**Kick-off: robot vacuum with dock**

Our client, a household brand without a factory, wants a battery robot that vacuums and wipes floors, with a dock that charges it and empties its dust. Its buyers have pets, allergies and little time, and shouldn't meet loose dust. We build 200,000 sets a year. The client pays €105 ex works per set.

**Robot**
- At most 360 mm wide without bristles, 115 mm high and 3.5 kg dry.
- Carries 0.3 kg of water and at least 150 ml of dust.
- Crosses 18 mm door sills, drives at least 0.25 m/s, and turns round between chair legs.
- Finds its way in dark rooms.
- Cleans to within 20 mm of a room's corner.
- Pushes furniture with no more than 5 N before it notices.
- At least 4 kPa of suction with the inlet closed.
- Runs 3 hours per charge on its quiet setting, and recharges within 6 hours.
- Lasts four years at an hour a day.

**Dock**
- At most 360 mm wide, 240 mm deep and 300 mm high. It stands free against a wall.
- Stores at least 3.5 litres of dust.
- Opens with one hand without tipping.
- Plugs into a 230 V European socket without earth, and draws at most 680 W.

Both run unattended among dust, hair and damp, so EN 60335-1 and EN 60335-2-2 apply.

**Means**
We have a tool room, assembly lines, a press shop, circuit board assembly, painting, and a moulding hall that also does two-material parts. Regular suppliers cover die casting, turning, springs, extrusion, rubber, sintering, textiles, cable looms, motors and battery packs.

# The design

**What floor and room ask**

At its limits the robot weighs 3.5 kg plus 0.3 kg of water: 3.8 × 9.81 = 37 N. The hardest load on its drive is the 18 mm sill. In the dock it is suction on large flat walls.

**A body that turns where it stands**

A square front reaches corners better. But at the 360 mm limit its corners lie 180 × √2 = 255 mm from the centre and sweep a 509 mm circle, which jams between chair legs. I take a round body, 326 mm wide and 324 long, with both wheels on its centre line and a caster in front.

A round body leaves the corner of a room untouched, so a side brush sits at the front right. Its centre is 134 mm out and its tufts reach 84 mm, together 218. The corner lies 163 × √2 = 230 mm out, so about 12 mm stays unswept.

**Seeing in the dark**

A camera would keep the top flat at 79 mm, but it is blind at night. A turning laser ranger adds 22 mm, which makes 101 mm. It turns at 330 rpm on one thin ball bearing, driven 6:1 by a round belt. In four years it makes 330 × 60 × 1,460 h = 29 million turns, which would wear a slip ring. Power therefore crosses between two coils 0.6 mm apart, and data cross as light through their middle.

**One line from floor to bag**

The roller lies just behind the axle line, the bin behind it, and the emptying port in the robot's tail. Dust travels straight back and leaves the same way. The water tank wraps round the bin, and both slide out rearward as one. A small pump wets a microfibre cloth that clips on under the tail. The battery goes in front: 0.39 kg at 79 mm ahead of the axle balances 0.3 kg of water about 97 mm behind it.

The dock could empty the robot from below, with the robot parked on a plate. Such a plate must reach under wheels 161 mm ahead of the tail, with 108 mm of dock behind: 269 mm before any ramp, against 240 allowed. So the robot backs up to an upright wall, where a foam-sealed port and two sprung contacts meet it. The bag chamber hangs over its tail.

A bag beats a washable canister because the owner never tips out dust.

**Wheels that climb**

A tyre of 34 mm radius at an 18 mm edge has a lever of √(34² − 16²) = 30 mm. Half of 37 N on that lever needs 0.56 N m per wheel. A brushed 12 V motor through 12:44, 12:48 and 12:48 (58.7:1) gives 0.6 N m at its peak and 0.15 rated, at 85 rpm or 0.30 m/s.

At that peak the last mesh carries 0.6 / 0.0192 = 31 N. On 3.8 mm of module 0.8 tooth, with a form factor of 0.3, this is about 34 MPa. Moist nylon yields near 45, so it bears this briefly; its fatigue is to be tested. The output runs in an 8 mm sintered bush, which sees about 27 N from the robot's weight, or 0.4 MPa.

The gear case is also the swing arm, 56 mm long, and drops 25 mm. A spring of about 16 N on a 28 mm horn presses each tyre down with 8 N. Two such wheels don't lift the 29 N robot off its stops. The chassis' front is a 34 degree ramp up to 21.5 mm, and the bumper starts above it, so a sill doesn't count as a wall.

**Roller and side brush**

The roller's blades dip 0.8 mm into the floor line. Its frame rides on two skids and floats on its own pivot, so the dip holds on uneven floors. A 7.3:1 gearbox gives 0.045 N m at 1,200 rpm, or 0.045 / 0.0198 = 2.3 N at the blade tips, and 0.2 N m at stall. The side brush needs only 0.008 N m at 150 rpm, through 21:1 from a flat motor.

**Suction on board**

A 60 mm impeller at 30,000 rpm has a tip speed of 94 m/s, so ρu² = 1.2 × 94² = 10.6 kPa. About half becomes pressure, near 5 kPa. A 50 mm wheel would stop near 3.7. The impeller gets a brushless motor, as brushes wouldn't last 1,460 hours at that speed. The whole blower stands on rubber grommets.

**A bumper that yields first**

The front half moves back 4 mm against a leaf spring, whose two wings give 0.32 N/mm each. They meet the bumper after its first 0.5 mm, so they push back with 2.2 N at full travel. The springs of the two sensing levers add about 1 N. Two posts in kite-shaped slots let the bumper move back or aslant and centre it again.

**A dock that holds its own suction**

A 650 W mains motor needs no large power supply, which the price would not bear. It can pull about 18 kPa. Over the lid that is roughly 0.018 × 49,000 mm² = 880 N. The lid therefore stands on the chamber's own flange, and the force closes on itself instead of lifting the chamber. Ribs stiffen lid and floor. One lid rib, with 0.018 × 30 = 0.54 N/mm over 190 mm, bends to about 30 MPa, where ABS yields near 40. Fatigue, and the chamber's floor and walls, have to be worked out.

Three magnet pairs press a narrow bead into the lid's gasket. Their gap is set so that the lid lets go before the dock tips.

A hand that opens the lid with 8 N can push the open lid's top edge backward just as hard, 0.46 m above the floor. With its rear feet under the shell and no ballast, the 2.9 kg dock would tip there at about 4.5 N, or 2.07 N m. Two toes on the base therefore carry the rear feet 37 mm further back, which adds 28.4 × 0.037 = 1.05 N m. In each cheek a steel bar of 0.47 kg is glued to the base, between alcove and shell. The pair lies 145 mm ahead of the rear feet and adds 9.2 × 0.145 = 1.34 N m. The sum, 4.46 N m, holds against 9.7 N. The bars add to price and freight.

**What €105 and 200,000 sets decide**

Wheels, roller, side brush and lidar get brushed motors, and the last two share one type. Both wheels share one motor plate, with a switch cam on either edge. All gearboxes use the same 2 mm pins and tooth planes.

Nearly all plastic is injection moulded:
- ABS for shells, covers and frames, with V0 grades for the main shells round battery and mains.
- PC-ABS for lidar and blower.
- Nylon and acetal for gears and sliding parts.
- V0 polypropylene round the dock's fan.

Walls are mostly 2 mm, deep ones have about 0.6 degrees of draft, and shut-off edges lean 4 degrees. Tyres, roller blades and side brush are moulded over their inserts. Foam seals are die cut.

**Power and leads**

Three hours from a 14.4 V, 5.2 Ah pack (75 Wh) leaves 25 W on average. The charger gives 1.2 A from the dock's 20 V supply, so 5.2 Ah takes 4.3 hours plus the taper. With everything stalled the pack gives 8.1 A, so the fuse is 10 A and the battery plug has two pins per pole.

Leads to the wheel arms and roller frame have slack. Those from the top shell end at the board's front edges.

**Building and opening it**

Wheel arms, roller module, brush drive and blower are built aside and dropped into the chassis from above. The top shell follows with the lidar already under it, screwed from below. Its leads are plugged in through the open front before the bumper closes it.

The owner unclips the roller cover and tips the roller out without tools. The side brush has one screw; once it is off, seven more free the cover over the battery.

**Check against the brief**

- Robot size: met, 326 × 101 mm.
- Robot mass: 2.95 kg dry as estimated; to be weighed.
- Water: 0.3 kg only when filled to the brim, without reserve. The divider must move into the bin, which has about 50 ml to spare.
- Dust in the robot: met, about 200 ml.
- Loose dust: port and bag close themselves, but the robot's filter is changed by hand over the open bin. A cleaner way has to be worked out.
- Sill: the ramp is high enough, but the motors' peak torque is only 7% above the need. That peak is at stall, so slower gearing must add torque; the speed has 0.05 m/s to spare. A square edge asks for more grip than rubber has, so the 1.8 mm tyre lugs must hook on. To be tested.
- Speed: met, 0.30 m/s. Turning in its own width: met.
- Dark rooms: met in principle. A sofa edge between about 85 and 101 mm passes over both beam and bumper and catches the turret.
- Corners: met on the brush's side, 12 mm.
- Push: about 3.2 N before friction; to be tested. Missed where an edge catches the turret: until they stall, the wheels push it with up to 2 × 0.6 / 0.034 = 35 N, as far as the tyres grip. The turret's cap must yield and trip a switch below 5 N, which costs a sensor and clearance round the turning head.
- Suction: to be tested.
- Running time: 3 hours needs 25 W on quiet; to be tested. With all drives at their rating (3.3 A) it is 1.6 hours.
- Charging: about 5 hours; to be tested.
- Four years: to be tested. The brushed motors are one weak point, the battery another: 1,460 / 3 = 487 full charges are about all such cells last. Brush and cell life have to be settled with the suppliers.
- Dock size: met, 320 × 239 × 269 mm with the toes. They keep the rear vents 29 mm off a wall; the cord's bend needs a gap besides, so standing against a wall is missed until an angled grip turns the cord sideways within those 29 mm.
- Bag: met, with room for about 4.0 litres.
- Tipping: the lid should open at about 8 N. Lifted by the lid's front edge, the dock would tip at about 12 N without toes and bars; with them it takes (12 × 0.194 + 1.05 + 1.34) / 0.231 = 20 N. Pushing the open lid's top edge backward tips the free dock at about 9.7 N, which is 1.7 more than the opening hand gives. All three to be tested.
- Socket without earth: met by a two-pin plug, a double-insulated fan and a class II supply.
- Mains: the 650 W fan and the supply's 30 W output make 680 W, without reserve for the supply's losses; to be tested with the robot docked. Charging takes up to 1.2 × 20 = 24 W of that output, and the 6 W left is too little for losses and the fan's scatter together, so the robot doesn't charge while the fan runs: the dock's beacons announce the fan, and the robot's controller opens the charger's cut-off until it stops. That leaves 680 − 650 = 30 W, under 5% of the fan's power, so the scatter has to be measured on several fans.
- Standards: to be tested. There is no separate stop button; the power key and firmware cut the drives.
- Price: not costed; that has to be done against €105 before release. Brushed motors, shared parts and the mains fan serve it.

**Open points**

The model that follows doesn't have these yet:
- Yielding turret cap, whose travel, springs and switch have to be worked out: holds up its release.
- Slower wheel gearing, for torque at the sill.
- Divider moved into the bin, for a reserve of water.
- Angled cord grip, so that the dock stands against a wall.
- Cleaner way to change the robot's filter, still to be worked out.

design.py (build123d, millimetres) builds the pieces and their assembly, and ends with product, the parts list, where each made piece names the folder of its shop programs. Its other words: bodies: what moves as one, the first standing still; joins: how the copies of a body hold; joints: a tree, each at 0 in the pose drawn; stops: copies that meet at the end of a range; couples: gears, screws, belts and cables; followers: pushed along until they touch; rolls: how it runs on the floor; springs: their two ends; cables: drawn only; order: each copy with the way it comes from, and how far; show: about six seconds of the product at work; along: threaded on before the wire is fixed; bends: pressed aside as the other moves; limbs: a latch, tab or flap that bends as part of its piece; yearly: how many are made in a year; spec: the ratings, loads, sizes and flows of such a product; drives: what moves each axis; tools: tool points with their payload. Part 1 of 5:

FILE: design.py
"""Round lidar vacuum and mop robot, docked in its auto-empty station. The robot faces -y; its own right is -x."""
import functools
import math

from build123d import *


# ---- Mouldings and screws
DRAFT, EASY_DRAFT, SHUT_OFF = 0.6, 1.2, 4  # the last for edges along which the mould's halves shut on each other
LEAN, SHUT_LEAN = (math.tan(math.radians(angle)) for angle in (DRAFT, SHUT_OFF))
WALL = 2
CORNER_R, ROOT_R = 1, 0.6  # inside corners between walls, and roots of ribs and bosses
PILOT, CLEAR, BOSS = 2.3, 3.2, 6.4  # for 2.9 thread-forming screws
FINE_PILOT, FINE_CLEAR, FINE_BOSS = 1.7, 2.4, 5  # for 2.2 thread-forming screws
SLOT_PLAY = 0.6  # takes up the scatter between the two mouldings that a pair of pins joins
SIDES = (1, -1)  # the robot's left, then its right

# ---- Robot body
BUMPER_R, BODY_R, COVER_R = 163, 161, 146
GROUND = 10  # clearance under the body
UNDER, REAR_UNDER, FLOOR = 12, 11, 14  # faces of the chassis floor
CEILING, DECK, RIM, TOP, HEIGHT = 73, 75, 78.5, 79, 101
DECK_TOP, COVER_UNDER = 76.1, 76.3
REAR_FLOOR_R, FRONT_DECK_R = 158.4, 152
# The chassis' front is a ramp of 34 degrees that reaches over a sill of 20: y of the centre and radius of its foot and of its rim
RAMP_FOOT, RAMP_RIM, RAMP_TOP, RAMP_END = (15.5, 159.5), (2, 160.2), 21.5, 4
GAP_AT, GAP_SLANT, GAP = (153, 1), 30, 6  # where the bumper ends
BUMPER_FOOT, BUMPER_RIDGE, BUMPER_BOSS_TOP, BUMPER_TRAVEL, BUMPER_SWAY = 23.5, 63, 33, 4, 2.6
WINDOW_Z, WINDOW_ARC = (31.8, 61.8), 87
STRIP_SCREW_R, STRIP_ANGLES, STRIP_Z, STRIP_SEAT, STRIP_PAD = 155.3, (10, 24, 55, 83), RAMP_TOP + 0.1, 23.7, 25.3
STRIP_GATE = (0, -152.6)
GUIDE_AT, GUIDE_D, GUIDE_SEAT, FINGER_X = (150, -6), 7, STRIP_Z - 1.6, 30  # guides and fingers that keep the bumper down
GRILLE_Y, GRILLE_Z, GRILLE_PITCH, GRILLE_SLOTS = (24, 74), 24, 5.6, 8
COVER_HOOKS, COVER_HOOK_ARC, COVER_LEDGE = (0, 47, 133, 180, 234, 306), 3, 67
KEY_Y, KEY_W, POWER_KEY_D, KEY_PLATE = (-95, -110, -127.5), 13.6, 22, 76.2
KEY_PEGS = [(side * 19.5, y) for side in SIDES for y in (-92, -132)]
SHELL_SCREWS = [(30, -110), (-30, -110), (-72, -62), (92, -92), (147, 26), (-147, 26), (-120, 88), (86, 124), (61, 135), (66, -48)]
TOWER_TOP, SHELL_PILOTS = 44, SHELL_SCREWS[4:6]  # two towers end in cups that locate the shell
BOTTOM_SCREWS = [(35, -121.5), (-35, -121.5), (80, -109), (-86, -52), (90, -52), (50, -28), (-50, -28)]
LEVER_AT, LEVER_Z, LEVER_NOSE, LEVER_SPRING_X, LEVER_FLAG_X = (84, -100), 66, (34, 0.6), 102, 112
LEVER_SEAT_Y, LEVER_SPRING_L = -84, 14
LEAF_Y, LEAF_Z, LEAF_W, LEAF_T, LEAF_ROOT, LEAF_WING, LEAF_ANGLE, LEAF_BEND_R = -143.5, 34, 8, 0.3, 16, 32, 10.5, 1.2
LEAF_SCREW, LEAF_SEAT = (0, -137), 44.2
PLATE_X, PLATE_Z, PLATE_Y, PLATE_W, PLATE_H, PLATE_T, PLATE_LEG, PLATE_BEND_R = 32, 69, 156.5, 24, 6, 0.4, 6, 0.4  # charging plates

# ---- Wheels
TRACK, TYRE_R, TYRE_W, HUB_R, LUGS = 226, 34, 16, 29.6, 24
ARM_X, ARM_DROP, HORN, SPRING_X, SPRING_END_Y = 122, 27, 28, 129.5, 28
EYE, EYE_HOLE, EYE_T = 7.2, 3.2, 3  # the closed eyes that the spring's hooks go through
STOP_X, STOP_RIB, ARM_FLOAT = 133, (1.2, 24), 0.3  # the arm's stops begin at this x; half width and height of the rib on its horn
WHEEL_STAGES = [(0.5, 12, 44), (0.6, 12, 48), (0.8, 12, 48)]  # module, driver, follower
BOX_X, BOX_Y, BOX_WALL, CARRIER_TOP = (101, 139.4), (-62.5, 39.4), 2.4, 71.6
CARRIER_SCREWS = [(143.5, -36), (120, 43.5), (102, -76)]
SWITCH_AT, SWITCH_Z, SWITCH_SWING, CAM_R = (123, -51.8), (TYRE_R + 22.7, TYRE_R + 29.2), 12, 19.5
CASTER_Y, CASTER_TRAIL, CASTER_R, CASTER_W, CASTER_AXLE_L, WELL_ROOF, SOCKET_TOP, STEM_Z = -124, 6, 10, 16, 24, 30, 40, 21

# ---- Gearboxes: z runs along the motor's shaft from its face, x along the train
GEAR_PLATE, GEAR_ROOF, GEAR_CASE, GEAR_WALL = 2, 12, 14, 1.6
LOW, HIGH = (2.6, 6.4), (7.2, 11)  # the two planes of gears
SHIFT, BACKLASH, SQUARE, PIN_SEAT, PIN_CAP, SHAFT_END = 0.3, 0.06, 5.6, 1.97, 0.6, 8
GEAR_HUB, GATE_R, GATE_GROOVE = 8, 3.3, (2, 0.5)  # a gear's gate lies on its hub, outside the thrust face, and runs over a groove of this width and depth
BUSH_GRIP, LEAD_IN = 0.09, 0.4  # for sintered bushes


def centres(stages):
    """How far each shaft of a straight train lies from the motor."""
    return [sum(m * (a + b) / 2 for m, a, b in stages[:k + 1]) for k in range(len(stages))]


WHEEL_SHAFTS = centres(WHEEL_STAGES)
ARM = WHEEL_SHAFTS[-1]
WHEEL_BUSH_SEAT = (ARM, -6, GEAR_PLATE, 12 - BUSH_GRIP)  # x, shoulder, mouth, bore
ARM_SHAPE, ARM_SCREWS = (13.5, 22, ARM), [(12, 17), (12, -17), (ARM + 23.5, 0)]
ARMS = [Location(Plane((side * ARM_X, -ARM, TYRE_R), x_dir=(0, 1, 0), z_dir=(side, 0, 0))) for side in SIDES]

# ---- Roller
ROLLER_Y, ROLLER_Z, ROLLER_R, ROLLER_L, ROLLER_X, BLADES, BLADE_TWIST = 12, 19, 19.8, 153, 1, 4, 50  # the blades wipe the floor by 0.8
HOOD_R, HOOD_X, HOOD_FOOT, FRAME_PIVOT_Y, FRAME_ARM_X = 22.5, 82.8, 7, -38, 24
FRAME_SINK, FRAME_FLOAT, MOUTH_Y = 2, 5, (ROLLER_Y - 17, ROLLER_Y + 18.5)  # the frame rides on the floor, and follows it down and up by these angles
CLAMP_Z, CLAMP_SCREWS = 23, [(29, -46), (-29, -46)]
FLOAT_STOP_X, ROLLER_TIP = 44, 9  # the roller tips by this angle to come out
LATCH_X, REST_X, REST_Y, THROAT_W, THROAT_TOP, THROAT_END = 55, 74, 43, 56, 40, 37.5
COLLAR_X, COLLAR_Y = 37.3, (43.7, 45.7)  # the frame that holds the bellows' mouth
ROLLER_STAGES, ROLLER_TILT = [(0.5, 12, 44), (0.6, 18, 28), (0.6, 28, 36)], 40
ROLLER_SHAFTS = centres(ROLLER_STAGES)
ROLLER_BUSH_SEAT, ROLLER_SQUARE = (ROLLER_SHAFTS[-1], 0.5, 6.5, 16 - BUSH_GRIP), 8.6
ROLLER_SHAPE, ROLLER_CASE_SCREWS = (14.5, 13.7, ROLLER_SHAFTS[-1]), [(12, 15.8), (12, -15.8), (-16.3, 0)]
ROLLER_WAY = Vector(0, math.cos(math.radians(ROLLER_TILT)), -math.sin(math.radians(ROLLER_TILT)))
ROLLER_BOX = Plane(Vector(83, ROLLER_Y, ROLLER_Z) - ROLLER_WAY * ROLLER_SHAFTS[-1], x_dir=ROLLER_WAY, z_dir=(1, 0, 0))
ROLLER_MOUNTS = [(ROLLER_Y - 26, ROLLER_Z), (ROLLER_Y + 9, ROLLER_Z + 24)]  # y, z

# ---- Side brush
BRUSH_AT, BRUSH_ANGLE, BRUSH_ARMS, BRUSH_ARM_R = (-93, -97), 216, 4, 40
BRUSH_R = 84  # the tufts are cut short, so that they clear tyre and caster
BRUSH_STAGES, BRUSH_SEAT, BRUSH_CASE_Z, BRUSH_TILT = [(0.5, 12, 48), (0.5, 12, 64)], 6.4, 24.5, 142
BRUSH_SHAFTS = centres(BRUSH_STAGES)
BRUSH_SHAPE, BRUSH_CASE_SCREWS, BRUSH_MOUNTS = (14, 19, BRUSH_SHAFTS[-1]), [(-15.5, 0), (44.3, 17.8)], [(34, 23), (-10, 15.5), (55.5, -3)]
BRUSH_WAY = Vector(1, 0, 0).rotate(Axis.Z, BRUSH_TILT)
BRUSH_BOX = Plane(Vector(*BRUSH_AT, BRUSH_CASE_Z + GEAR_CASE) - BRUSH_WAY * BRUSH_SHAFTS[-1], x_dir=BRUSH_WAY, z_dir=(0, 0, -1))

# ---- Lidar
LIDAR_Y, CAP_R, CAP_FOOT, COLLAR_R, ROTOR_R = -29, 37, 90, 39, 31.5
LIDAR_Z, LIDAR_RIM, BEARING_Z, TABLE_Z, HOOD_TOP, BEAM_Z = 60, 71, 63.5, 72, 95, 84.5
LIDAR_MOTOR_X, BELT_Z, BELT_D, BELT_R = -44, 67.5, 1.5, (27, 4.5)
LIDAR_EARS = [(a * 31.5, b * 31.5) for a in SIDES for b in SIDES]
HOOD_SCREWS, RANGER_SCREWS, RANGER_Z = [(0, 25), (-24.5, -4), (24.5, 9)], [(-10, 4), (12, 4)], 78
TOOTH_R, TOOTH_SENSOR_Z = 21, 68
COIL, COIL_Z, COIL_LEAD_X, LIGHT_WAY = (14.4, 8, 2), (TABLE_Z - 4.6, TABLE_Z - 2), 6.3, 5.6  # outer, bore, height; the data cross as light through the middle
LIDAR_BOARD, LIDAR_BOARD_Z, LIDAR_BOARD_SCREWS = (48, 38), 55, [(-19, -14), (19, 14)]  # z of the face that lies on the bosses
LIDAR_SOCKETS = {"main": (12, 19, 90), "motor": (-24, -8, 180), "coil": (24, 3, 0)}
PORTS = [(-11, 8), (19, 13)]  # laser and receiver: x, width

# ---- Blower, bin, tank and mop
BLOWER_AT, BLOWER_Z, VOLUTE_TOP, VOLUTE_R, VOLUTE_OFF, IMPELLER_R, EYE_R, VANES = (88, 80), 42, 56, 36.5, (-1.5, -2), 30, 12, 9
BLOWER_EARS, STATOR_Z, DUCT_X, DUCT_R, OUTLET_END = [(-32, -33), (-18, 39), (41, -4)], 65, -39.5, 24, 46
STATOR_SCREWS = [(18.5 * math.cos(math.radians(a)), 18.5 * math.sin(math.radians(a))) for a in (30, 150, 270)]
DUCT_PEGS = [(-25, 0), (8, 0)]
BAY_X, BAY_Y, BAY_TOP = (-106, 48), 46, 64
TANK_FOOT, TANK_TOP, TANK_Y, DIVIDER_X, BIN_END, BIN_PEGS = 14.1, 62, 47.6, -30, 133.5, [(0, 70), (0, 115)]
TRAY, BIN_RIM, BULKHEAD = TANK_FOOT + WALL, 60.9, BIN_END + 1.7
POPPET_LIFT, POPPET_SEAT, VALVE_SPRING_L, LATCH_ROOT, LATCH_R = 1.2, 6, 10, BIN_END + 6, 157.8
PORT_W, PORT_H, PORT_Z, PORT_LAND, INLET_W, INLET_Z = 35, 15, 27, 158.5, 48, (23, 37)
VALVE_AT, FILL_AT, MAGNET_AT, TANK_LATCH_X = (-94, 22), (-68, 80), (-50, 115), 34
FILTER_X, FILTER_Y, FILTER_H = (33, 42), (50, 109), 43
BIN_LATCH_X, BIN_LEDGE, BIN_RIB_X, KEEL = (-16, 34), 52, (-20, 30), (3, 1.2)  # width and depth of the keel that guides the tank under its finger hold
PUMP_AT, NOZZLE_AT = (-133, 56), (-113, 56)
MOP_R, MOP_Y, MOP_Z, MOP_TOP, MOP_LEDGE, MOP_HOOKS, DRIPS = 153, 47, 4, 7, 21, [(122, 74, 0), (-122, 74, 180), (58, 117, 90)], (-84, -28, 28, 84)

# ---- Battery, board and sensors
WELL_X, WELL_Y, WELL_TOP, PACK = (-57, 80), (-99, -59), 52, (135, 38, 38)
BOARD_Z, BOARD_T, POST_HOLE = 60, 1.6, 8
BOARD_OUTLINE = [(-76, -68), (-76, -112), (-40, -138), (40, -138), (76, -112), (76, -68)]
BOARD_SCREWS = [(14, -132), (-14, -132), (-48, -90), (48, -90), (12, -90)]
# Sockets along the board's edges: the middle of each mouth, and the angle from +x at which it faces.
# Leads that come with the top shell end at the front and slanted edges, and are plugged in through the open front before the bumper goes on.
SOCKETS = {"battery": (65.5, -71, 90), "blower": (46, -68, 90), "roller": (-52, -68, 90), "left wheel": (76, -92, 0), "right wheel": (-76, -91, 180), "pump": (-76, -77.5, 180), "brush": (-76, -103, 180),
           "lidar": (27, -138, -90), "right cliffs": (-27, -138, -90), "left sensors": (68.7, -117.3, -54), "speaker": (60, -123.6, -54), "left cliffs": (50, -130.8, -54),
           "right sensors": (-68.7, -117.3, -126), "charge": (-60, -123.6, -126), "rear sensors": (-50, -130.8, -126)}
SPEAKER_AT, PACK_PLUG, PACK_PLUG_Z, PACK_PLUG_W, SENSOR_PEG, PEG_PITCH = (56, -116), (47.7, -53.6), 40, 16, 1.94, 5.8
DECK_CLIPS, CARRIER_CLIP = [(-65, -10), (-38, 60), (-32, 122), (-60, -102), (30, -98)], (30, 61)  # x, y under the deck; y, z on the carriers' inner walls
CLIFF_R, CLIFF_ANGLES, SENSOR = 139, (14, -14, 57, -57), (12, 7, 8)
HUNG_SENSORS = [(0, -145, 57, 0), (-146, -18, 57, -90), (12, 153, CEILING, 180), (-12, 153, CEILING, 180), (*MAGNET_AT, CEILING, 0)]  # x, y, top, turn

# ---- Dock
DOCK_W, DOCK_FRONT, DOCK_BACK, DOCK_H, DOCK_BOW, DOCK_CORNERS, DOCK_WALL = 320, 70, 280, 269, 700, (22, 36), 2.6
DOCK_DRAFT = 0.55
BASE_Z, BASE_TOP, SHOULDER, LID_Z = 3, 5.5, 256, 266.5
RECESS_W, RECESS_H, RECESS_SIDE, RECESS_BACK, ALCOVE_WALL = 281, 126, (136, 140), 172, 2.4
LIGHT_W, LIGHT_H, LIGHT_Z, BEACON_Z = 17, 2, 246, (46, 86)
ALCOVE_END, TUBE_FLOOR, CONTACT_TRAVEL = 190, 173.5, (-4, 1.5)
ALCOVE_SCREWS, ALCOVE_SEAT = [(100, 15), (-100, 15)], 168  # x, z
DOCK_BOARD, DOCK_BOARD_SCREWS, BEACONS = (76, 40), [(18, 83), (-18, 83), (18, 55), (-18, 55)], (-9, 0, 9)
WINDOW_GATE_Z = BEACON_Z[0] + 6
BEACON_SLITS = [(-16.5, -9.2), (-0.8, 0.8), (9.2, 16.5)]  # a narrow middle beam, and one that fans out to each side
DOCK_SOCKETS = {"supply": (30, 56), "bag": (30, 81), "relay": (0, 55), "lamp": (0, 82)}  # x, z
CHAMBER_Z, CHAMBER_INSET, CHAMBER_POST, TRIM_INSET, TRIM_BACK, TRIM_FOOT = 132, 14, (4, 184), 4.2, 4.4, 1.8
CHAMBER_WALL, RIB_PITCH, LID_RIB, NOSE_Y = 3, 30, 12, 162.3  # walls and ribs bear the fan's 18 kPa
CHAMBER_FLOOR = CHAMBER_Z + CHAMBER_WALL
FLOOR_RIB, WALL_RIB, FLANGE_TOP, SEAL_GAP = 11, 5, SHOULDER + TRIM_FOOT + 2.6, 5
LID_MAGNET_H = 2.5  # leaves an air gap in each pair, so that the lid opens while the dock stays on its feet
LID_MAGNETS = [(x, DOCK_FRONT + DOCK_BOW - math.sqrt((DOCK_BOW - 10.3) ** 2 - x * x)) for x in (-60, 0, 60)]
CHAMBER_SCREWS = [(side * x, y) for side in SIDES for x, y in ((120, 175), (130, 250))]
HINGE_Y, HINGE_Z, HINGE_X, HINGE_PIN, KNUCKLE, LID_OPEN = 274.6, 263, 100, (2.5, 28), 12, 100
KNUCKLE_TOP, SHELL_POST = HINGE_Z + 2.9, (0, 274)
RISER_AT, RISER_TOP, SPOUT_Z, HOSE_BEND, HOSE_D = (118, 214), 232, 208, 42, (28, 31)
HOSE_CORNERS = (242, 82)  # y behind the port and z under the riser, between which the hose runs aslant
HOLDER_SCREWS, BAG_SENSOR_AT = [(122, 191), (122, 237)], (84, 214)
CUFF_SCREWS, CUFF_Z = [(90, 192), (138, 234)], 121.5
FAN_AT, FAN_R, FAN_SPLIT, FAN_FOOT = (-80, 224.5), 49, 70, 14
FAN_EARS = [(55 * math.cos(math.radians(a)), 55 * math.sin(math.radians(a))) for a in (35, 180, 300)]
SUPPLY_AT, SUPPLY_HOLES, RELAY_AT, RELAY_HOLES, STAND = (62, 253), [(a * 28.5, b * 14.5) for a in SIDES for b in SIDES], (0, 254), [(0, -15), (0, 15)], 14
FEET = [(side * x, y) for side in SIDES for x, y in ((149, 112), (99, 303))]
TOE_X, TOE_END = (76, 122), 309  # toes of the base carry the rear feet, so that the open dock doesn't tip backward
BALLAST_AT, BALLAST = (148, 158), (12, 100, 50)  # a steel bar in each cheek
CORD_AT, VENT_W, VENT_Z, VENT_PITCH, VENTS = (108, 26), 50, 18, 7, 7
VENT_X, EXHAUST_Z, EXHAUST_Y = (FAN_AT[0] - VENT_W / 2, FAN_AT[0] + VENT_W / 2), (17.5, 64), 49.2
PLUG_AT = (10, 330)


# ---- Features that many pieces share
def cut(*tools):
    add(list(tools), mode=Mode.SUBTRACT)


def keep(tool):
    add(tool, mode=Mode.INTERSECT)


def rectangle(x0, x1, y0, y1, r=0):
    with BuildSketch() as sketch:
        with Locations(((x0 + x1) / 2, (y0 + y1) / 2)):
            RectangleRounded(abs(x1 - x0), abs(y1 - y0), r) if r else Rectangle(abs(x1 - x0), abs(y1 - y0))
    return sketch.face()


def polygon(points):
    return Face(Wire.make_polygon(points))


def prism(face, z0, z1):
    """A straight extrusion between two heights."""
    return Solid.extrude(Pos(0, 0, z0) * face, (0, 0, z1 - z0))


def drafted(face, z0, z1, draft=DRAFT):
    """An extrusion that has the face's size at z0 and narrows toward z1."""
    body = Solid.extrude_taper(face if face.normal_at().Z > 0 else -face, (0, 0, abs(z1 - z0)), draft)
    return Pos(0, 0, z0) * (body if body.center().Z * (z1 - z0) > 0 else body.mirror(Plane.XY))


def slab(x0, x1, y0, y1, z0, z1, r=0):
    return prism(rectangle(x0, x1, y0, y1, r), z0, z1)


def block(x0, x1, y0, y1, z0, z1, r=0):
    return drafted(rectangle(x0, x1, y0, y1, r), z0, z1)


def block_y(x0, x1, z0, z1, y0, y1, r=0):
    """A block that narrows from y0 toward y1."""
    return Plane.XZ * block(x0, x1, z0, z1, -y0, -y1, r)


def rod(x, y, d, z0, z1):
    return Solid.make_cylinder(d / 2, abs(z1 - z0), Plane((x, y, min(z0, z1))))


def slot(at, d, angle, z0, z1):
    """A hole that fits a pin closely across its length, and leaves it play along it."""
    with BuildSketch() as sketch:
        with Locations(at):
            SlotCenterToCenter(SLOT_PLAY, d, rotation=angle)
    return prism(sketch.face(), z0, z1)


def rod_x(y, z, d, x0, x1):
    return Plane.YZ * rod(y, z, d, x0, x1)


def rod_y(x, z, d, y0, y1):
    return Plane.XZ * rod(x, z, d, -y0, -y1)


def peg(x, y, d, z0, z1, draft=DRAFT):
    """A round boss, or a core pin, that is d across at z0 and narrows toward z1."""
    return Solid.make_cone(d / 2, d / 2 - math.tan(math.radians(draft)) * abs(z1 - z0), abs(z1 - z0), Plane((x, y, z0), x_dir=(1, 0, 0), z_dir=(0, 0, z1 - z0)))


def tower(x, y, d, z0, z1):
    """A tall boss, or a long core pin, that is d across at z0; its flank leans in by the draft."""
    root, tip = (d / 2, 0, z0), (d / 2 - LEAN * abs(z1 - z0), 0, z1)
    outline = Wire([Edge.make_spline([root, tip]), *Wire.make_polygon([tip, (0, 0, z1), (0, 0, z0), root], close=False).edges()])
    return Pos(x, y) * Solid.revolve(Face(outline), 360, Axis.Z)


def edges_at(shape, z):
    """The edges that lie level at height z."""
    return shape.edges().filter_by(lambda edge: all(abs((edge @ t).Z - z) < 0.001 for t in (0, 0.5, 1)))


def inside_corners(shape):
    """The edges along which two faces meet in a sharp inside corner."""
    sides = {}
    for face in shape.faces():
        for edge in face.edges():
            normal = face.normal_at(edge @ 0.5)
            sides.setdefault(edge, []).append((normal, normal.cross(edge % 0.5)))
    return ShapeList(edge for edge, pair in sides.items() if pair[0][1].dot(pair[-1][0]) > 0.5)


def rounded(body, z, r=CORNER_R):
    """A body, or the room in one, with its edges at height z rounded."""
    return body.solid().fillet(r, edges_at(body, z))


def tub(room, mouth, r=CORNER_R):
    """A room with all its corners rounded, but for those of its mouth at this height."""
    return room.solid().fillet(r, room.edges() - edges_at(room, mouth))


def rooted(feature, z, r=ROOT_R):
    """A wall, rib or boss with a fillet round its root at height z."""
    floor = slab(-400, 400, -400, 400, z, z - math.copysign(5, feature.center().Z - z))
    body = (floor + feature).solid()
    return body.fillet(r, edges_at(body, z).filter_by(lambda edge: (edge @ 0.5).length < 400)) - floor


def bush_seat(x, floor, mouth, d):
    """A bored seat, with a chamfer that leads the bush in."""
    return Pos(x, 0) * turned([(0, floor), (d / 2, floor), (d / 2, mouth - LEAD_IN), (d / 2 + LEAD_IN, mouth), (0, mouth)])


def sensor_pegs(d, z0, z1):
    """Two pegs, or their holes, fix a sensor's place and its aim."""
    return [rod(side * PEG_PITCH / 2, 0, d, z0, z1) for side in SIDES]


def sensor_socket(z):
    w, d, _ = SENSOR
    return block(-w / 2 - 1.5, w / 2 + 1.5, -d / 2 - 1.5, d / 2 + 1.5, z, z + 6) - block(-w / 2 - 0.16, w / 2 + 0.16, -d / 2 - 0.16, d / 2 + 0.16, z + 6, z)


def peg_y(x, z, d, y0, y1):
    return Plane.XZ * peg(x, z, d, -y0, -y1)


def ring(x, y, outer, inner, z0, z1):
    """A round rib with its root at z0."""
    return peg(x, y, outer, z0, z1) - peg(x, y, inner + 2 * LEAN * abs(z1 - z0), z1, z0)


def turned(profile, start=0, arc=360):
    """A profile of (r, z) revolved about z."""
    return Rot(0, 0, start) * Solid.revolve(Plane.XZ * polygon(profile), arc, Axis.Z)


def teardrop(r0, r1, length):
    """The outline round a circle at the origin and one further along x."""
    sin = (r0 - r1) / length
    cos = math.sqrt(1 - sin * sin)
    with BuildSketch() as sketch:
        with BuildLine():
            near = ThreePointArc((r0 * sin, r0 * cos), (-r0, 0), (r0 * sin, -r0 * cos))
            far = ThreePointArc((length + r1 * sin, -r1 * cos), (length + r1, 0), (length + r1 * sin, r1 * cos))
            Line(near @ 1, far @ 0)
            Line(far @ 1, near @ 0)
        make_face()
    return sketch.face()


def lug(tip, root, r, z0, z1):
    """A flat ear from root to tip."""
    way = Vector(*root) - Vector(*tip)
    return Pos(*tip) * Rot(0, 0, math.degrees(math.atan2(way.Y, way.X))) * prism(teardrop(r, r, way.length), z0, z1)


def hook_wedge(length, width):
    """A snap arm narrows toward its tip, and so does the steel that forms its barb."""
    half = width / 2 + 3 * SHUT_LEAN
    return drafted(rectangle(-4, 2.4, -half, half), -3, length, SHUT_OFF)


def hook(length, width, thick=1.5):
    """A snap arm that rises from z = 0; its barb, toward +x, has a ramp of 45 degrees and lets go when pulled."""
    side = polygon([(-thick, 0), (0, 0), (LEAN * length, length), (0.8, length + 0.7), (0.8, length + 1.1), (0, length + 2.9), (0.3 - thick, length + 2.9)])
    return (Plane.XZ * prism(side, -width, width)) & hook_wedge(length + 3, width)


def hook_window(length, width):
    """The core's steel under a barb."""
    return hook_wedge(length, width) & slab(0, 3, -width, width, -3, length)


def ahead(r, angle):
    """The point at r from the centre, at an angle from straight ahead."""
    return r * math.sin(math.radians(angle)), -r * math.cos(math.radians(angle))


def both(shape):
    return [shape, shape.mirror(Plane.YZ)]


def gear(module, teeth, shift, z0, z1, gap_on_x=False):
    """Involute spur teeth of 20 degrees; a tooth lies on +x, or a gap."""
    angle = math.radians(20)
    pitch, base = module * teeth / 2, module * teeth / 2 * math.cos(angle)
    root, tip = pitch + module * (shift - 1.25), pitch + module * (shift + 1)
    involute = lambda a: math.tan(a) - a
    half = lambda r: (module * (math.pi / 2 + 2 * shift * math.tan(angle)) - BACKLASH) / (2 * pitch) + involute(angle) - involute(math.acos(min(base / r, 1)))
    edges = []
    for k in range(teeth):
        at = lambda r, side, step=0: Rot(0, 0, math.degrees((k + step + gap_on_x / 2) * 2 * math.pi / teeth + side * half(r))) * Pos(r, 0)
        spot = lambda *where: at(*where).position
        middle = (max(base, root) + tip) / 2
        edges += [Edge.make_three_point_arc(spot(root, -1), spot(middle, -1), spot(tip, -1)), Edge.make_line(spot(tip, -1), spot(tip, 1)),
                  Edge.make_three_point_arc(spot(tip, 1), spot(middle, 1), spot(root, 1)), Edge.make_line(spot(root, 1), spot(root, -1, 1))]
    return prism(Face(Wire(edges)), z0, z1)


STRIP_SCREWS = [ahead(STRIP_SCREW_R, side * angle) for side in SIDES for angle in STRIP_ANGLES]
CLIFFS = [Pos(*ahead(CLIFF_R, angle)) * Rot(0, 0, angle) for angle in CLIFF_ANGLES]
BRUSH_BOSSES = [tuple(BRUSH_BOX.from_local_coords(ear))[:2] for ear in BRUSH_MOUNTS]
MOP_CLIPS = [Location((x, y, MOP_TOP), turn) for x, y, turn in MOP_HOOKS]
MOP_CLIP = (MOP_LEDGE - MOP_TOP, 10, 1.8)  # length, width, thickness
ROLLER_CLIPS = [Location((side * LATCH_X, ROLLER_Y + way * (HOOD_R + 3.2), HOOD_FOOT), -90 * way) for side in SIDES for way in SIDES]
ROLLER_CLIP = (ROLLER_Z + WALL - HOOD_FOOT, 10)


# ---- Robot body
def oblique(*rows):
    """A loft through circles, each (y of its centre, radius, z), whose seam lies at the rear."""
    return Solid.make_loft([Wire.make_circle(r, Plane((0, y, z), x_dir=(0, 1, 0), z_dir=(0, 0, 1))) for y, r, z in rows], ruled=True)


def ramp(inset, z0):
    """The outside of the chassis' front from z0 to its rim, or a face inside it."""
    share = (z0 - UNDER) / (RAMP_TOP - UNDER)
    y, r = (foot + share * (rim - foot) for foot, rim in zip(RAMP_FOOT, RAMP_RIM))
    return oblique((y + 0.8 * inset, r - inset, z0), (RAMP_RIM[0] + 0.8 * inset, RAMP_RIM[1] - inset, RAMP_TOP))


def before_ramp_end():
    """All that lies ahead of the ramp's two ends, which lean."""
    foot = RAMP_END + (RAMP_TOP - UNDER) * SHUT_LEAN
    return Plane.YZ * prism(polygon([(-200, UNDER), (foot, UNDER), (RAMP_END, RAMP_TOP), (-200, RAMP_TOP)]), -200, 200)


def guide_slot():
    """A kite, in which the left guide goes back or aslant, and whose front corner centres it again."""
    with BuildSketch() as sketch:
        Polygon((0, 0), (BUMPER_SWAY, BUMPER_SWAY / 2), (0, BUMPER_TRAVEL), (-BUMPER_SWAY, BUMPER_SWAY / 2), align=None)
        offset(amount=GUIDE_D / 2 + 0.02)
    return Pos(*GUIDE_AT) * prism(sketch.face(), UNDER, FLOOR)


def make_chassis():
    with BuildPart() as chassis:
        # floor, with the ramp in front, whose rim carries the bumper
        add(ramp(0, UNDER) & before_ramp_end())
        cut(rounded(ramp(WALL, FLOOR), FLOOR))
        add([rod(0, 0, 2 * REAR_FLOOR_R, UNDER, FLOOR) & slab(-170, 170, 14, 170, UNDER, FLOOR), slab(-156, 156, RAMP_END, 16, UNDER, FLOOR)])
        add(rod(0, 0, 2 * REAR_FLOOR_R - 3, REAR_UNDER, UNDER) & slab(-170, 170, MOP_Y, 170, REAR_UNDER, UNDER))  # thicker under the tank
        # battery well with a pocket for its plug, caster well and its socket
        px, py = PACK_PLUG
        pocket = PACK_PLUG_W / 2 + 3.2
        well = rounded(block(WELL_X[0] - WALL, WELL_X[1] + WALL, WELL_Y[0] - WALL, WELL_Y[1] + WALL, UNDER, WELL_TOP + WALL, 4), WELL_TOP + WALL, CORNER_R + WALL)
        add(rooted(well + block(px - pocket - WALL, px + pocket + WALL, WELL_Y[1] + 1, py + 5.9, UNDER, PACK_PLUG_Z + WALL), FLOOR, CORNER_R))
        add([rooted(peg(0, CASTER_Y, 45.6, FLOOR, WELL_ROOF + WALL), FLOOR), block(-4, 4, CASTER_Y + 21, WELL_Y[0], UNDER, WELL_ROOF), rooted(peg(0, CASTER_Y, 8.4, WELL_ROOF, SOCKET_TOP), WELL_ROOF + WALL)])
        # wheel boxes, with the lower halves of the arms' bearings
        wheel_box = block(BOX_X[0], BOX_X[0] + BOX_WALL, -76, BOX_Y[1], FLOOR, TYRE_R).fuse(
            block(BOX_X[1] - BOX_WALL, BOX_X[1], *BOX_Y, FLOOR, TYRE_R), block(*BOX_X, BOX_Y[1] - BOX_WALL, BOX_Y[1], FLOOR, TYRE_R),
            block(138, CARRIER_SCREWS[0][0], CARRIER_SCREWS[0][1] - 2.8, CARRIER_SCREWS[0][1] + 2.8, FLOOR, TYRE_R),
            block(CARRIER_SCREWS[1][0] - 2.8, CARRIER_SCREWS[1][0] + 2.8, 38, CARRIER_SCREWS[1][1], FLOOR, TYRE_R), *(tower(x, y, BOSS, FLOOR, TYRE_R) for x, y in CARRIER_SCREWS))
        lean = LEAN * CORNER_R
        wheel_room = block(BOX_X[0] + BOX_WALL - lean, BOX_X[1] - BOX_WALL + lean, -58, BOX_Y[1] - BOX_WALL + lean, FLOOR + CORNER_R, FLOOR)
        add(both(rooted(wheel_box, FLOOR).cut(wheel_room, *arm_bearings(), *(rod(x, y, PILOT, TYRE_R - 9, TYRE_R) for x, y in CARRIER_SCREWS))))
        # bay of the bin and tank
        bay = block(BAY_X[0] - 2.6, BAY_X[1] + 2.6, BAY_Y - 2.6, BAY_Y, FLOOR, BAY_TOP).fuse(
            block(BAY_X[0] - 2.6, BAY_X[0], BAY_Y - 2.6, 114, FLOOR, BAY_TOP), block(BAY_X[1], BAY_X[1] + 2.6, BAY_Y - 2.6, BLOWER_AT[1] - DUCT_R - 0.5, FLOOR, BAY_TOP),
            block(BAY_X[1], BAY_X[1] + 2.6, BLOWER_AT[1] + DUCT_R + 0.5, 149, FLOOR, BAY_TOP))
        add(rooted(bay, FLOOR).cut(block(-COLLAR_X - 0.7, COLLAR_X + 0.7, 40, 50, BAY_TOP, FLOOR), block(VALVE_AT[0] - 2.4, VALVE_AT[0] + 2.4, 40, 50, BAY_TOP, VALVE_AT[1] - 2)))
        # rails of the bellows' frame
        add(both(block(COLLAR_X - 2.2, COLLAR_X + 2.7, 41.6, TANK_Y - 0.2, FLOOR, THROAT_TOP) - block(30, COLLAR_X + 0.4, COLLAR_Y[0] - 0.3, COLLAR_Y[1] + 0.35, THROAT_TOP, FLOOR)))
        # the tank's stops, and ledges for the mop's clips
        add([block(x - 1, x + 1, BAY_Y - 1, TANK_Y + 0.4, FLOOR, FLOOR + 8) for x in (-70, -46)] + [place * block(0, 2.6, -5, 5, FLOOR - MOP_TOP, MOP_LEDGE - MOP_TOP) for place in MOP_CLIPS])
        # screw towers and bosses
        add([rooted(tower(x, y, 11, FLOOR, TOWER_TOP + 2.5 * ((x, y) in SHELL_PILOTS)), FLOOR) for x, y in SHELL_SCREWS] + [rod(x, y, 11, FLOOR, FLOOR + WALL) for x, y in BOTTOM_SCREWS])
        cut(*(Pos(x, y) * turned([(0, TOWER_TOP), (3.2, TOWER_TOP), (4, TOWER_TOP + 2.5), (0, TOWER_TOP + 2.5)]) for x, y in SHELL_PILOTS))
        # the side brush's gearbox stands over the ramp, on a sleeve round its shaft and a post under its gear pin
        add([rooted(peg(*BRUSH_AT, 11.6, FLOOR, BRUSH_CASE_Z), FLOOR), peg(*tuple(BRUSH_BOX.from_local_coords((BRUSH_SHAFTS[0], 0)))[:2], 3.6, FLOOR, BRUSH_CASE_Z)])
        bosses = [(x, y, FINE_BOSS + 0.2, FINE_PILOT, FLOOR, BRUSH_BOX.origin.Z - GEAR_PLATE) for x, y in BRUSH_BOSSES]
        bosses += [(BLOWER_AT[0] + x, BLOWER_AT[1] + y, BOSS, PILOT, FLOOR, BLOWER_Z - 2) for x, y in BLOWER_EARS]
        bosses += [(x, y, BOSS, PILOT, FLOOR, CLAMP_Z) for x, y in CLAMP_SCREWS] + [(*LEAF_SCREW, FINE_BOSS, FINE_PILOT, WELL_ROOF + WALL, LEAF_SEAT)]
        bosses += [(x, y, FINE_BOSS, FINE_PILOT, (WELL_TOP if y > WELL_Y[0] else WELL_ROOF) + WALL, BOARD_Z) for x, y in BOARD_SCREWS]
        add([tower(x, y, d, z0, z1) for x, y, d, _, z0, z1 in bosses] + [tower(x, y, FINE_BOSS, FLOOR, FLOOR + 6) for x, y in BOTTOM_SCREWS])
        # saddles and rests of the roller frame
        saddle = block(FRAME_ARM_X + 2.1, FRAME_ARM_X + 6.1, FRAME_PIVOT_Y - 6, FRAME_PIVOT_Y + 5, FLOOR, CLAMP_Z)
        add(both(saddle - block(20, 40, FRAME_PIVOT_Y - 2.7, FRAME_PIVOT_Y + 2.7, CLAMP_Z, ROLLER_Z - 2.55)) + both(block(REST_X - 5, REST_X + 5, 41.5, REST_Y + 0.8, FLOOR, ROLLER_Z - (REST_Y - FRAME_PIVOT_Y) * math.sin(math.radians(FRAME_SINK)))))
        # sockets for cliff sensors, speaker, pump and elbow; pegs for the duct; ribs behind the leaf spring
        add([place * sensor_socket(FLOOR) for place in CLIFFS] + [ring(*SPEAKER_AT, 31, 28.2, FLOOR, FLOOR + 4), ring(*PUMP_AT, 22, 18.9, FLOOR, FLOOR + 14), peg(*NOZZLE_AT, 4, FLOOR, FLOOR + 8),
             rod(VALVE_AT[0], BAY_Y - 6, 6.4, FLOOR, FLOOR + 3) - rod(VALVE_AT[0], BAY_Y - 6, 3.72, FLOOR, FLOOR + 3)])
        add([peg(BLOWER_AT[0] + x, BLOWER_AT[1] + y, 4, FLOOR, FLOOR + 2.5) for x, y in DUCT_PEGS] + both(block(7, 11, LEAF_Y + LEAF_T, LEAF_Y + 3, WELL_ROOF + WALL, LEAF_Z + 6)))
        # stiffening ribs
        ribs = [block(x - 0.7, x + 0.7, WELL_Y[1] + 1, -18, FLOOR, FLOOR + 6) for x in (-12, 12, 78)] + [block(-101.5, WELL_X[0] - 1, -43.7, -42.3, FLOOR, FLOOR + 5),
                block(-101.5, -31, -19.4, -18, FLOOR, FLOOR + 6), block(31, 78.5, -19.4, -18, FLOOR, FLOOR + 6)]
        add([rooted(rib, FLOOR) for rib in ribs])
        # hollows from below
        cut(rounded(block(*WELL_X, *WELL_Y, UNDER, WELL_TOP, 2), WELL_TOP), rounded(peg(0, CASTER_Y, 41.6, UNDER, WELL_ROOF), WELL_ROOF), peg(*BRUSH_AT, 7.6, UNDER, BRUSH_CASE_Z),
            *(tower(x, y, 7, REAR_UNDER, TOWER_TOP - WALL) for x, y in SHELL_SCREWS), block(px - pocket, px + pocket, WELL_Y[1] - 1, py + 3.9, UNDER, PACK_PLUG_Z),
            *(rod(x, y, 7.3, UNDER, FLOOR) for x, y in BOTTOM_SCREWS))
        # openings in the floor, and the groove for the tank's keel
        cut(block(TANK_LATCH_X - KEEL[0] / 2 - 0.25, TANK_LATCH_X + KEEL[0] / 2 + 0.25, TANK_Y, 170, FLOOR, FLOOR - KEEL[1] - 0.1))
        cut(slab(-88, 98.5, -17, 41.5, UNDER, FLOOR, 2), slab(2.3 - COLLAR_X, COLLAR_X - 2.3, 40, COLLAR_Y[0] - 0.4, UNDER, FLOOR), *both(slab(BOX_X[0] + BOX_WALL, BOX_X[1] - BOX_WALL, -58, BOX_Y[1] - BOX_WALL, UNDER, FLOOR)),
            *both(guide_slot()), *(place * slab(-4.5, 4.5, -2, 2, UNDER, FLOOR) for place in CLIFFS),
            rod(*SPEAKER_AT, 23, UNDER, FLOOR), *(place * slab(-2.9, 0.2, -5.3, 5.3, 0, 16) for place in MOP_CLIPS), slab(px - PACK_PLUG_W / 2 - 0.15, px + PACK_PLUG_W / 2 + 0.15, py - 3.5, py + 3.5, PACK_PLUG_Z, PACK_PLUG_Z + WALL))
        # holes
        cut(rod(0, CASTER_Y, 4.15, WELL_ROOF, SOCKET_TOP), rod(*NOZZLE_AT, 1.8, REAR_UNDER, FLOOR + 8), *(rod(x, y, CLEAR, TOWER_TOP - WALL, TOWER_TOP) for x, y in SHELL_SCREWS),
            *(rod(x, y, FINE_PILOT, FLOOR, FLOOR + 6) for x, y in BOTTOM_SCREWS), *(peg(x, y, pilot + 0.1, z1, max(z0 - 1, z1 - 9), 0.7) for x, y, _, pilot, z0, z1 in bosses))
    return chassis.part


ARM_BORES = [(27.9, BOX_X[0] - 1, BOX_X[0] + 4), (7.2, BOX_X[1] - 4, BOX_X[1] + 1)]


def arm_bearings():
    """Bores of a left arm's sleeve and trunnion, split between chassis and carrier."""
    return [rod_x(-ARM, TYRE_R, *bore) for bore in ARM_BORES]


def speaker_holes(z0, z1):
    return [rod(SPEAKER_AT[0] + 4.6 * a, SPEAKER_AT[1] + 4.6 * b, 3, z0, z1) for a in range(-2, 3) for b in range(-2, 3) if abs(a * b) < 4]


def make_bottom_cover():
    with BuildPart() as cover:
        add(oblique((RAMP_FOOT[0] + 2, RAMP_FOOT[1], GROUND), (*RAMP_FOOT, UNDER)))  # its edge carries on the ramp
        keep(prism(polygon([(-102, -19), (-102, -66), (-140, -66), (-140, -150), (140, -150), (140, -66), (102, -66), (102, -19)]), GROUND, UNDER))
        add([rod(x, y, 7, UNDER, FLOOR) for x, y in BOTTOM_SCREWS])
        cut(rod(0, CASTER_Y, 43, GROUND, UNDER), rod(*BRUSH_AT, 9, GROUND, UNDER), *(place * slab(-5, 5, -2.3, 3, GROUND, UNDER) for place in CLIFFS), *speaker_holes(GROUND, UNDER),
            *(rod(x, y, 4.6, GROUND, UNDER + 0.2) for x, y in BOTTOM_SCREWS))
        cut(*(rod(x, y, FINE_CLEAR, UNDER, FLOOR) for x, y in BOTTOM_SCREWS))
    return cover.part


def behind_gap(shift, z0, z1):
    """All that lies behind the bumper's slanted ends, moved back by shift."""
    x, y = GAP_AT[0], GAP_AT[1] + shift
    slope = math.tan(math.radians(GAP_SLANT))
    return drafted(polygon([(-x - 30, 200), (-x - 30, y + 30 * slope), (-x + 12, y - 12 * slope), (x - 12, y - 12 * slope), (x + 30, y + 30 * slope), (x + 30, 200)]), z0, z1)


def shell_room():
    return turned([(0, 0), (158.77, 0), (158.77, UNDER), (158.1, CEILING), (0, CEILING)])


def under_rim():
    return turned([(154.4, CEILING), (159, CEILING), (156.4, DECK + 1.2), (154.7, DECK + 1.2)])


def plate_seats():
    return both(slab(PLATE_X - PLATE_W / 2 - 0.3, PLATE_X + PLATE_W / 2 + 1.7, PLATE_Y - PLATE_T, 170, PLATE_Z - PLATE_H / 2 - 0.1, CEILING))

def make_top_shell():
    with BuildPart() as shell:
        # rear wall and raised rim
        add(turned([(146.6, CEILING), (155.2, CEILING), (155.4, 75.2), (156.4, 75.2), (158.1, CEILING), (158.77, UNDER), (160.35, UNDER), (BODY_R, CEILING), (156, RIM), (154, RIM), (153.4, DECK), (146.6, DECK)], -20, 220))
        keep(behind_gap(GAP, CEILING, 0) + behind_gap(GAP, CEILING, TOP))
        add([rod(0, 0, 2 * FRONT_DECK_R, CEILING, DECK), rod(0, 0, 286, DECK, DECK_TOP) - slab(-23, 23, -150, -82.5, DECK, DECK_TOP)])
        # opening for the tank, grille, seats of the charging plates, eyes of the docking receivers
        cut(block_y(BAY_X[0] - 1.2, BAY_X[1] + 1.2, 0, BAY_TOP + 1.1, 170, 110))
        cut(*(Plane.YZ * slab(*GRILLE_Y, GRILLE_Z + k * GRILLE_PITCH, GRILLE_Z + k * GRILLE_PITCH + 2.6, 130, 170, 1.2) for k in range(GRILLE_SLOTS)))
        seat, half = PLATE_Y - PLATE_T, PLATE_W / 2 + 1.5
        add(both(block(PLATE_X - half, PLATE_X + half, seat - 3.4, seat + 1.4, CEILING, BAY_TOP + 1.1)))
        add(both(under_rim() & block(PLATE_X - half - 0.3, PLATE_X + half + 0.3, 140, 170, TOP, CEILING - 1)))
        cut(shell_room() & slab(TANK_LATCH_X - 6.5, TANK_LATCH_X + 6.5, 140, 170, BAY_TOP, BAY_TOP + 2))  # room for the tank's latch
        cut(*plate_seats(), *(Plane.XZ * slab(x - 5, x + 5, PLATE_Z - 2.3, PLATE_Z + 2.3, -170, -156, 2.2) for x, _, _, turn in HUNG_SENSORS if turn == 180))
        cut(*(slab(x + way * (PLATE_W / 2 + 0.1), x + way * (PLATE_W / 2 - 1.2), 150, 170, PLATE_Z - 2.2, PLATE_Z + 2.2) for x in (PLATE_X, -PLATE_X) for way in SIDES))
        # bosses under the deck
        add([tower(x, y, BOSS + 0.4, CEILING, TOWER_TOP) for x, y in SHELL_SCREWS] + [tower(x, LIDAR_Y + y, BOSS, CEILING, LIDAR_Z + WALL) for x, y in LIDAR_EARS])
        add([Pos(x, y) * Rot(0, 0, turn) * block(-4.6, 4.6, -1.4, 1.4, CEILING, z) for x, y, z, turn in HUNG_SENSORS if z < CEILING] + [rod(x, y, 1.9, DECK, KEY_PLATE) for x, y in KEY_PEGS])
        add([Pos(x, y) * Rot(0, 0, turn) * pin for x, y, z, turn in HUNG_SENSORS for pin in sensor_pegs(SENSOR_PEG, z, z - 3)])
        # ribs that keep the bellows' frame and the bin down; their ends are ramps
        slope = Plane.YZ * prism(polygon([(100, BAY_TOP), (126, BAY_TOP), (126, BAY_TOP + 4.5), (110, BAY_TOP + 0.1), (100, BAY_TOP + 0.1)]), -50, 50)
        add([block(x - 0.7, x + 0.7, COLLAR_Y[0] - 1, 124, CEILING, BAY_TOP + 0.15) - slope for x in BIN_RIB_X])
        # posts that end the roller frame's float, and ledges for the cover's hooks
        add(both(tower(FLOAT_STOP_X, ROLLER_Y, 5, CEILING, ROLLER_Z + HOOD_R + (ROLLER_Y - FRAME_PIVOT_Y) * math.sin(math.radians(FRAME_FLOAT)))))
        add([turned([(146.2, CEILING), (148, CEILING), (147.8, COVER_LEDGE), (146.2, COVER_LEDGE)], a - COVER_HOOK_ARC / 2, COVER_HOOK_ARC) for a in COVER_HOOKS])
        # pivots, spring seats and sensor pegs of the bumper levers
        for feature in (peg(*LEVER_AT, 7, CEILING, LEVER_Z + 3.2), peg(*LEVER_AT, 5, LEVER_Z + 3.2, LEVER_Z - 0.2), *(Pos(LEVER_FLAG_X, -89) * pin for pin in sensor_pegs(SENSOR_PEG, CEILING, CEILING - 2)),
                        block(LEVER_SPRING_X - 4.2, LEVER_SPRING_X + 4.2, LEVER_SEAT_Y - 4, LEVER_SEAT_Y + 1.6, CEILING, LEVER_Z - 1.5) - block(LEVER_SPRING_X - 2.8, LEVER_SPRING_X + 2.8, LEVER_SEAT_Y - 6, LEVER_SEAT_Y, LEVER_Z - 1.5, CEILING)):
            add(both(feature))
        cut(*(rod(x, y, PILOT, TOWER_TOP, TOWER_TOP + 10) for x, y in SHELL_SCREWS), *(rod(x, LIDAR_Y + y, PILOT, LIDAR_Z, CEILING - 1) for x, y in LIDAR_EARS), *both(rod(*LEVER_AT, PILOT, LEVER_Z - 1, CEILING + 0.5)))
        # openings for turret, keys and the cover's hooks
        cut(rod(0, LIDAR_Y, 2 * COLLAR_R + 0.6, CEILING, DECK_TOP), slab(-16, 16, -139.5, -86, CEILING, DECK, 2),
            *(turned([(143.6, CEILING), (146.2, CEILING), (146.2, DECK), (143.6, DECK)], a - COVER_HOOK_ARC / 2 - 0.1, COVER_HOOK_ARC + 0.2) for a in COVER_HOOKS))
    return shell.part


def key_outline(grow):
    with BuildSketch() as sketch:
        with Locations((0, KEY_Y[2])):
            Circle(POWER_KEY_D / 2 + grow)
        with Locations((0, (KEY_Y[0] + KEY_Y[2]) / 2 + 0.7)):
            SlotCenterToCenter(KEY_Y[0] - KEY_Y[2] + 1.4, KEY_W + 2 * grow, rotation=90)
    return sketch.face()


def cover_hook_wedge():
    """A hook narrows toward its tip, and so does the steel that forms its barb."""
    half = COVER_R * math.sin(math.radians(COVER_HOOK_ARC / 2))
    return drafted(rectangle(COVER_R - 4, COVER_R + 4, -half, half), COVER_UNDER, COVER_LEDGE - 2, SHUT_OFF)


def make_top_cover():
    under = COVER_UNDER
    with BuildPart() as cover:
        add(turned([(0, under), (144.2, under), (144.3, DECK), (145.8, DECK), (145.9, under), (COVER_R, under), (COVER_R, TOP - 0.6), (COVER_R - 0.6, TOP), (0, TOP)]))
        # snap hooks round the edge
        cut(*(turned([(143, DECK), (147, DECK), (147, under), (143, under)], a - COVER_HOOK_ARC / 2 - 0.6, COVER_HOOK_ARC + 1.2) for a in COVER_HOOKS))
        barb = [(144.9, under), (COVER_R, under), (146.08, COVER_LEDGE - 0.1), (146.9, COVER_LEDGE - 0.1), (146.9, COVER_LEDGE - 0.5), (145.9, COVER_LEDGE - 1.7), (145.1, COVER_LEDGE - 1.7)]
        arm = turned(barb, -COVER_HOOK_ARC, 2 * COVER_HOOK_ARC) & cover_hook_wedge()
        add([Rot(0, 0, a) * arm for a in COVER_HOOKS])
        cut(rod(0, LIDAR_Y, 2 * COLLAR_R + 0.6, under, TOP), prism(key_outline(0.3), under, TOP))
    return cover.part


def make_button_strip():
    with BuildPart() as strip:
        add(prism(key_outline(0), KEY_PLATE, TOP + 0.1))
        # the seams between dock key, spot key and power key: 0.6 wide
        cut(slab(-9, 9, -103.3, -102.7, KEY_PLATE, TOP + 1), rod(0, KEY_Y[2], POWER_KEY_D + 1.2, KEY_PLATE, TOP + 1) - rod(0, KEY_Y[2], POWER_KEY_D, KEY_PLATE, TOP + 1))
        # frame, spring arms and plungers
        add(slab(-22, 22, -141, -83.5, DECK, KEY_PLATE, 3) - slab(-16.5, 16.5, -139.3, -86, DECK, KEY_PLATE, 1))
        add([slab(-17, 5, y + 2, y + 4, DECK, KEY_PLATE) for y in KEY_Y] + [slab(-17, 5, y - 4, y - 2, DECK, KEY_PLATE) for y in KEY_Y] + [peg(0, y, 3.2, KEY_PLATE, BOARD_Z + BOARD_T + 5.25) for y in KEY_Y])
        # a close hole places the frame and a slot squares it, both on the side of the arms' roots; the other two pegs stand free
        *free, close, (x, y) = KEY_PEGS
        cut(rod(*close, 2, DECK, KEY_PLATE), slot((x, y), 2, 90, DECK, KEY_PLATE), *(rod(*at, 2 + SLOT_PLAY, DECK, KEY_PLATE) for at in free))
    return strip.part


@functools.cache
def bumper_skin():
    return turned([(0, BUMPER_FOOT), (161.8, BUMPER_FOOT), (162, 24.5), (BUMPER_R, 26), (BUMPER_R, 27.5), (161.6, 31), (160.9, 31.6), (160.9, 61.9), (162, 62.3), (162, BUMPER_RIDGE),
                   (160.6, 64.6), (160.2, CEILING), (156, RIM), (154, RIM), (153.4, 76.8), (0, 76.8)])


def bumper_room():
    return rounded(turned([(0, 0), (159.3, 0), (158.7, 27), (157.25, 29.5), (156.8, 72), (156.4, 75.2), (150.5, 75.5), (150.4, TOP), (0, TOP)]), 75.2, ROOT_R)


def window_seat(arc, outer):
    low, high = WINDOW_Z
    return turned([(158.6, low), (outer, low - 0.1 * (outer > BUMPER_R)), (outer - 0.33, high + 0.1 * (outer > BUMPER_R)), (158.93, high)], -90 - arc, 2 * arc)


def make_bumper():
    with BuildPart() as bumper:
        add(bumper_skin())
        cut(bumper_room())
        # bosses for the strip, and fingers under the deck
        add([Rot(0, 0, side * a) * block(-0.8, 0.8, -159.6, -STRIP_SCREW_R, BUMPER_BOSS_TOP, STRIP_PAD) for side in SIDES for a in STRIP_ANGLES] + [tower(x, y, FINE_BOSS, BUMPER_BOSS_TOP, STRIP_PAD) for x, y in STRIP_SCREWS])
        add(both(block_y(FINGER_X - 5, FINGER_X + 5, CEILING - 2.4, CEILING - 0.3, -160, -144) & rod(0, 0, 316, 0, TOP)))
        cut(*(rod(x, y, FINE_PILOT, BUMPER_FOOT, BUMPER_BOSS_TOP - 1.5) for x, y in STRIP_SCREWS))
        end = ahead(158.6, WINDOW_ARC)[1]
        cut(behind_gap(0, 0, TOP + 1), window_seat(90, 165) & prism(polygon([(-170, -170), (170, -170), (170, end + 0.6), (158, end), (-158, end), (-170, end + 0.6)]), 0, TOP))
        cut(block_y(-9, 9, 47, 59, -170, -150), Plane.YZ * block(-27, -9, 47, 59, -170, -150))  # openings behind the window
    return bumper.part


def make_bumper_window():
    with BuildPart() as window:
        add(window_seat(WINDOW_ARC, 160.95))
        keep(block(-170, 170, -170, ahead(158.6, WINDOW_ARC)[1] - 0.3, WINDOW_Z[0], WINDOW_Z[1] + 1))
    return window.part


def make_bumper_strip():
    """The bumper's sole, which slides on the chassis' rim."""
    x, y = GUIDE_AT
    places = [Rot(0, 0, side * a) * Pos(0, -STRIP_SCREW_R) for side in SIDES for a in STRIP_ANGLES]
    with BuildPart() as strip:
        add(turned([(156, STRIP_Z), (161.6, STRIP_Z), (161.7, BUMPER_FOOT), (156, BUMPER_FOOT)]))
        cut(behind_gap(0, BUMPER_FOOT + 1, 0))
        # wider where the bumper goes furthest back; screw pads, and bosses for the guides
        add([turned([(152.5, STRIP_Z), (157, STRIP_Z), (157, BUMPER_FOOT), (152.5, BUMPER_FOOT)], -147, 114), *(place * block(-3.4, 3.4, -3.3, 3.4, STRIP_Z, STRIP_PAD) for place in places)])
        add(both(lug(GUIDE_AT, (156, y), 3, STRIP_Z, BUMPER_FOOT)) + both(peg(x, y, FINE_BOSS + 0.4, BUMPER_FOOT, GUIDE_SEAT + 8, EASY_DRAFT)))
        cut(*(place * block(-2.25, 2.25, -2.25, 2.25, STRIP_Z, STRIP_SEAT) for place in places), *both(peg(x, y, FINE_PILOT + 0.1, STRIP_Z, GUIDE_SEAT + 8, 0.8)))
        cut(*(rod(a, b, FINE_CLEAR, STRIP_Z, STRIP_PAD) for a, b in STRIP_SCREWS))
        add(rod(*STRIP_GATE, 2.6, STRIP_Z, BUMPER_FOOT))  # takes the sprue behind the chassis' rim, where its vestige rubs on nothing
    return strip.part


def make_bumper_guide():
    """Goes up through the chassis' slot; its flange keeps the bumper's end down."""
    r, low = GUIDE_D / 2, UNDER - 0.2
    with BuildPart() as guide:
        add(turned([(2.4, low - 1.3), (6, low - 1.3), (6.5, low), (r, low), (r - 0.08, STRIP_Z - LEAD_IN), (r - LEAD_IN, STRIP_Z), (FINE_CLEAR / 2, STRIP_Z), (FINE_CLEAR / 2, GUIDE_SEAT), (2.25, GUIDE_SEAT)]))
    return guide.part


def make_bumper_lever():
    """Lies along +x from its pivot, the same on either face, so that one piece serves both sides."""
    spring, flag = LEVER_SPRING_X - LEVER_AT[0], LEVER_FLAG_X - LEVER_AT[0]
    with BuildPart() as lever:
        with BuildSketch():
            Circle(4.4)
            with Locations(LEVER_NOSE):
                Circle(2.55)
            add([rectangle(0, LEVER_NOSE[0], -1.5, 2), rectangle(spring - 1.3, spring + 1.3, 0, 9), rectangle(flag - 0.7, flag + 0.7, 0, 9.5)])
            Circle(2.6, mode=Mode.SUBTRACT)
        extrude(amount=1.45, both=True)
    return lever.part


def bent_strip(path, thickness, radius):
    """The section of a strip whose middle runs through the corners of path."""
    with BuildSketch() as sketch:
        with BuildLine() as middle:
            FilletPolyline(*path, radius=radius + thickness / 2)
        trace(middle.line, line_width=thickness)
    return sketch.face()


def make_leaf_spring():
    """The blade's front face lies on y = 0 and its lower edge on z = 0."""
    tip = Vector(LEAF_ROOT, LEAF_T / 2) + Vector(LEAF_WING, 0).rotate(Axis.Z, -LEAF_ANGLE)
    high = LEAF_SEAT - LEAF_Z + LEAF_T / 2
    with BuildPart() as leaf:
        add(prism(bent_strip([(-tip.X, tip.Y), (-LEAF_ROOT, LEAF_T / 2), (LEAF_ROOT, LEAF_T / 2), (tip.X, tip.Y)], LEAF_T, LEAF_BEND_R), 0, LEAF_W))
        add(Plane.YZ * prism(bent_strip([(LEAF_T / 2, LEAF_W - 1), (LEAF_T / 2, high), (LEAF_SCREW[1] - LEAF_Y + 4, high)], LEAF_T, LEAF_BEND_R), -5, 5))
        cut(rod(0, LEAF_SCREW[1] - LEAF_Y, FINE_CLEAR, LEAF_W, high + 1))
    return leaf.part


def make_charging_plate():
    """Its face lies on z = 0, and two tabs reach up through the shell."""
    x, z = (PLATE_W - PLATE_T) / 2, PLATE_T / 2
    with BuildPart() as plate:
        add(Plane.XZ * prism(bent_strip([(-x, PLATE_LEG), (-x, z), (x, z), (x, PLATE_LEG)], PLATE_T, PLATE_BEND_R), -2, 2))
        add(slab(1.4 - PLATE_W / 2, PLATE_W / 2 - 1.4, -PLATE_H / 2, PLATE_H / 2, 0, PLATE_T))
    return plate.part
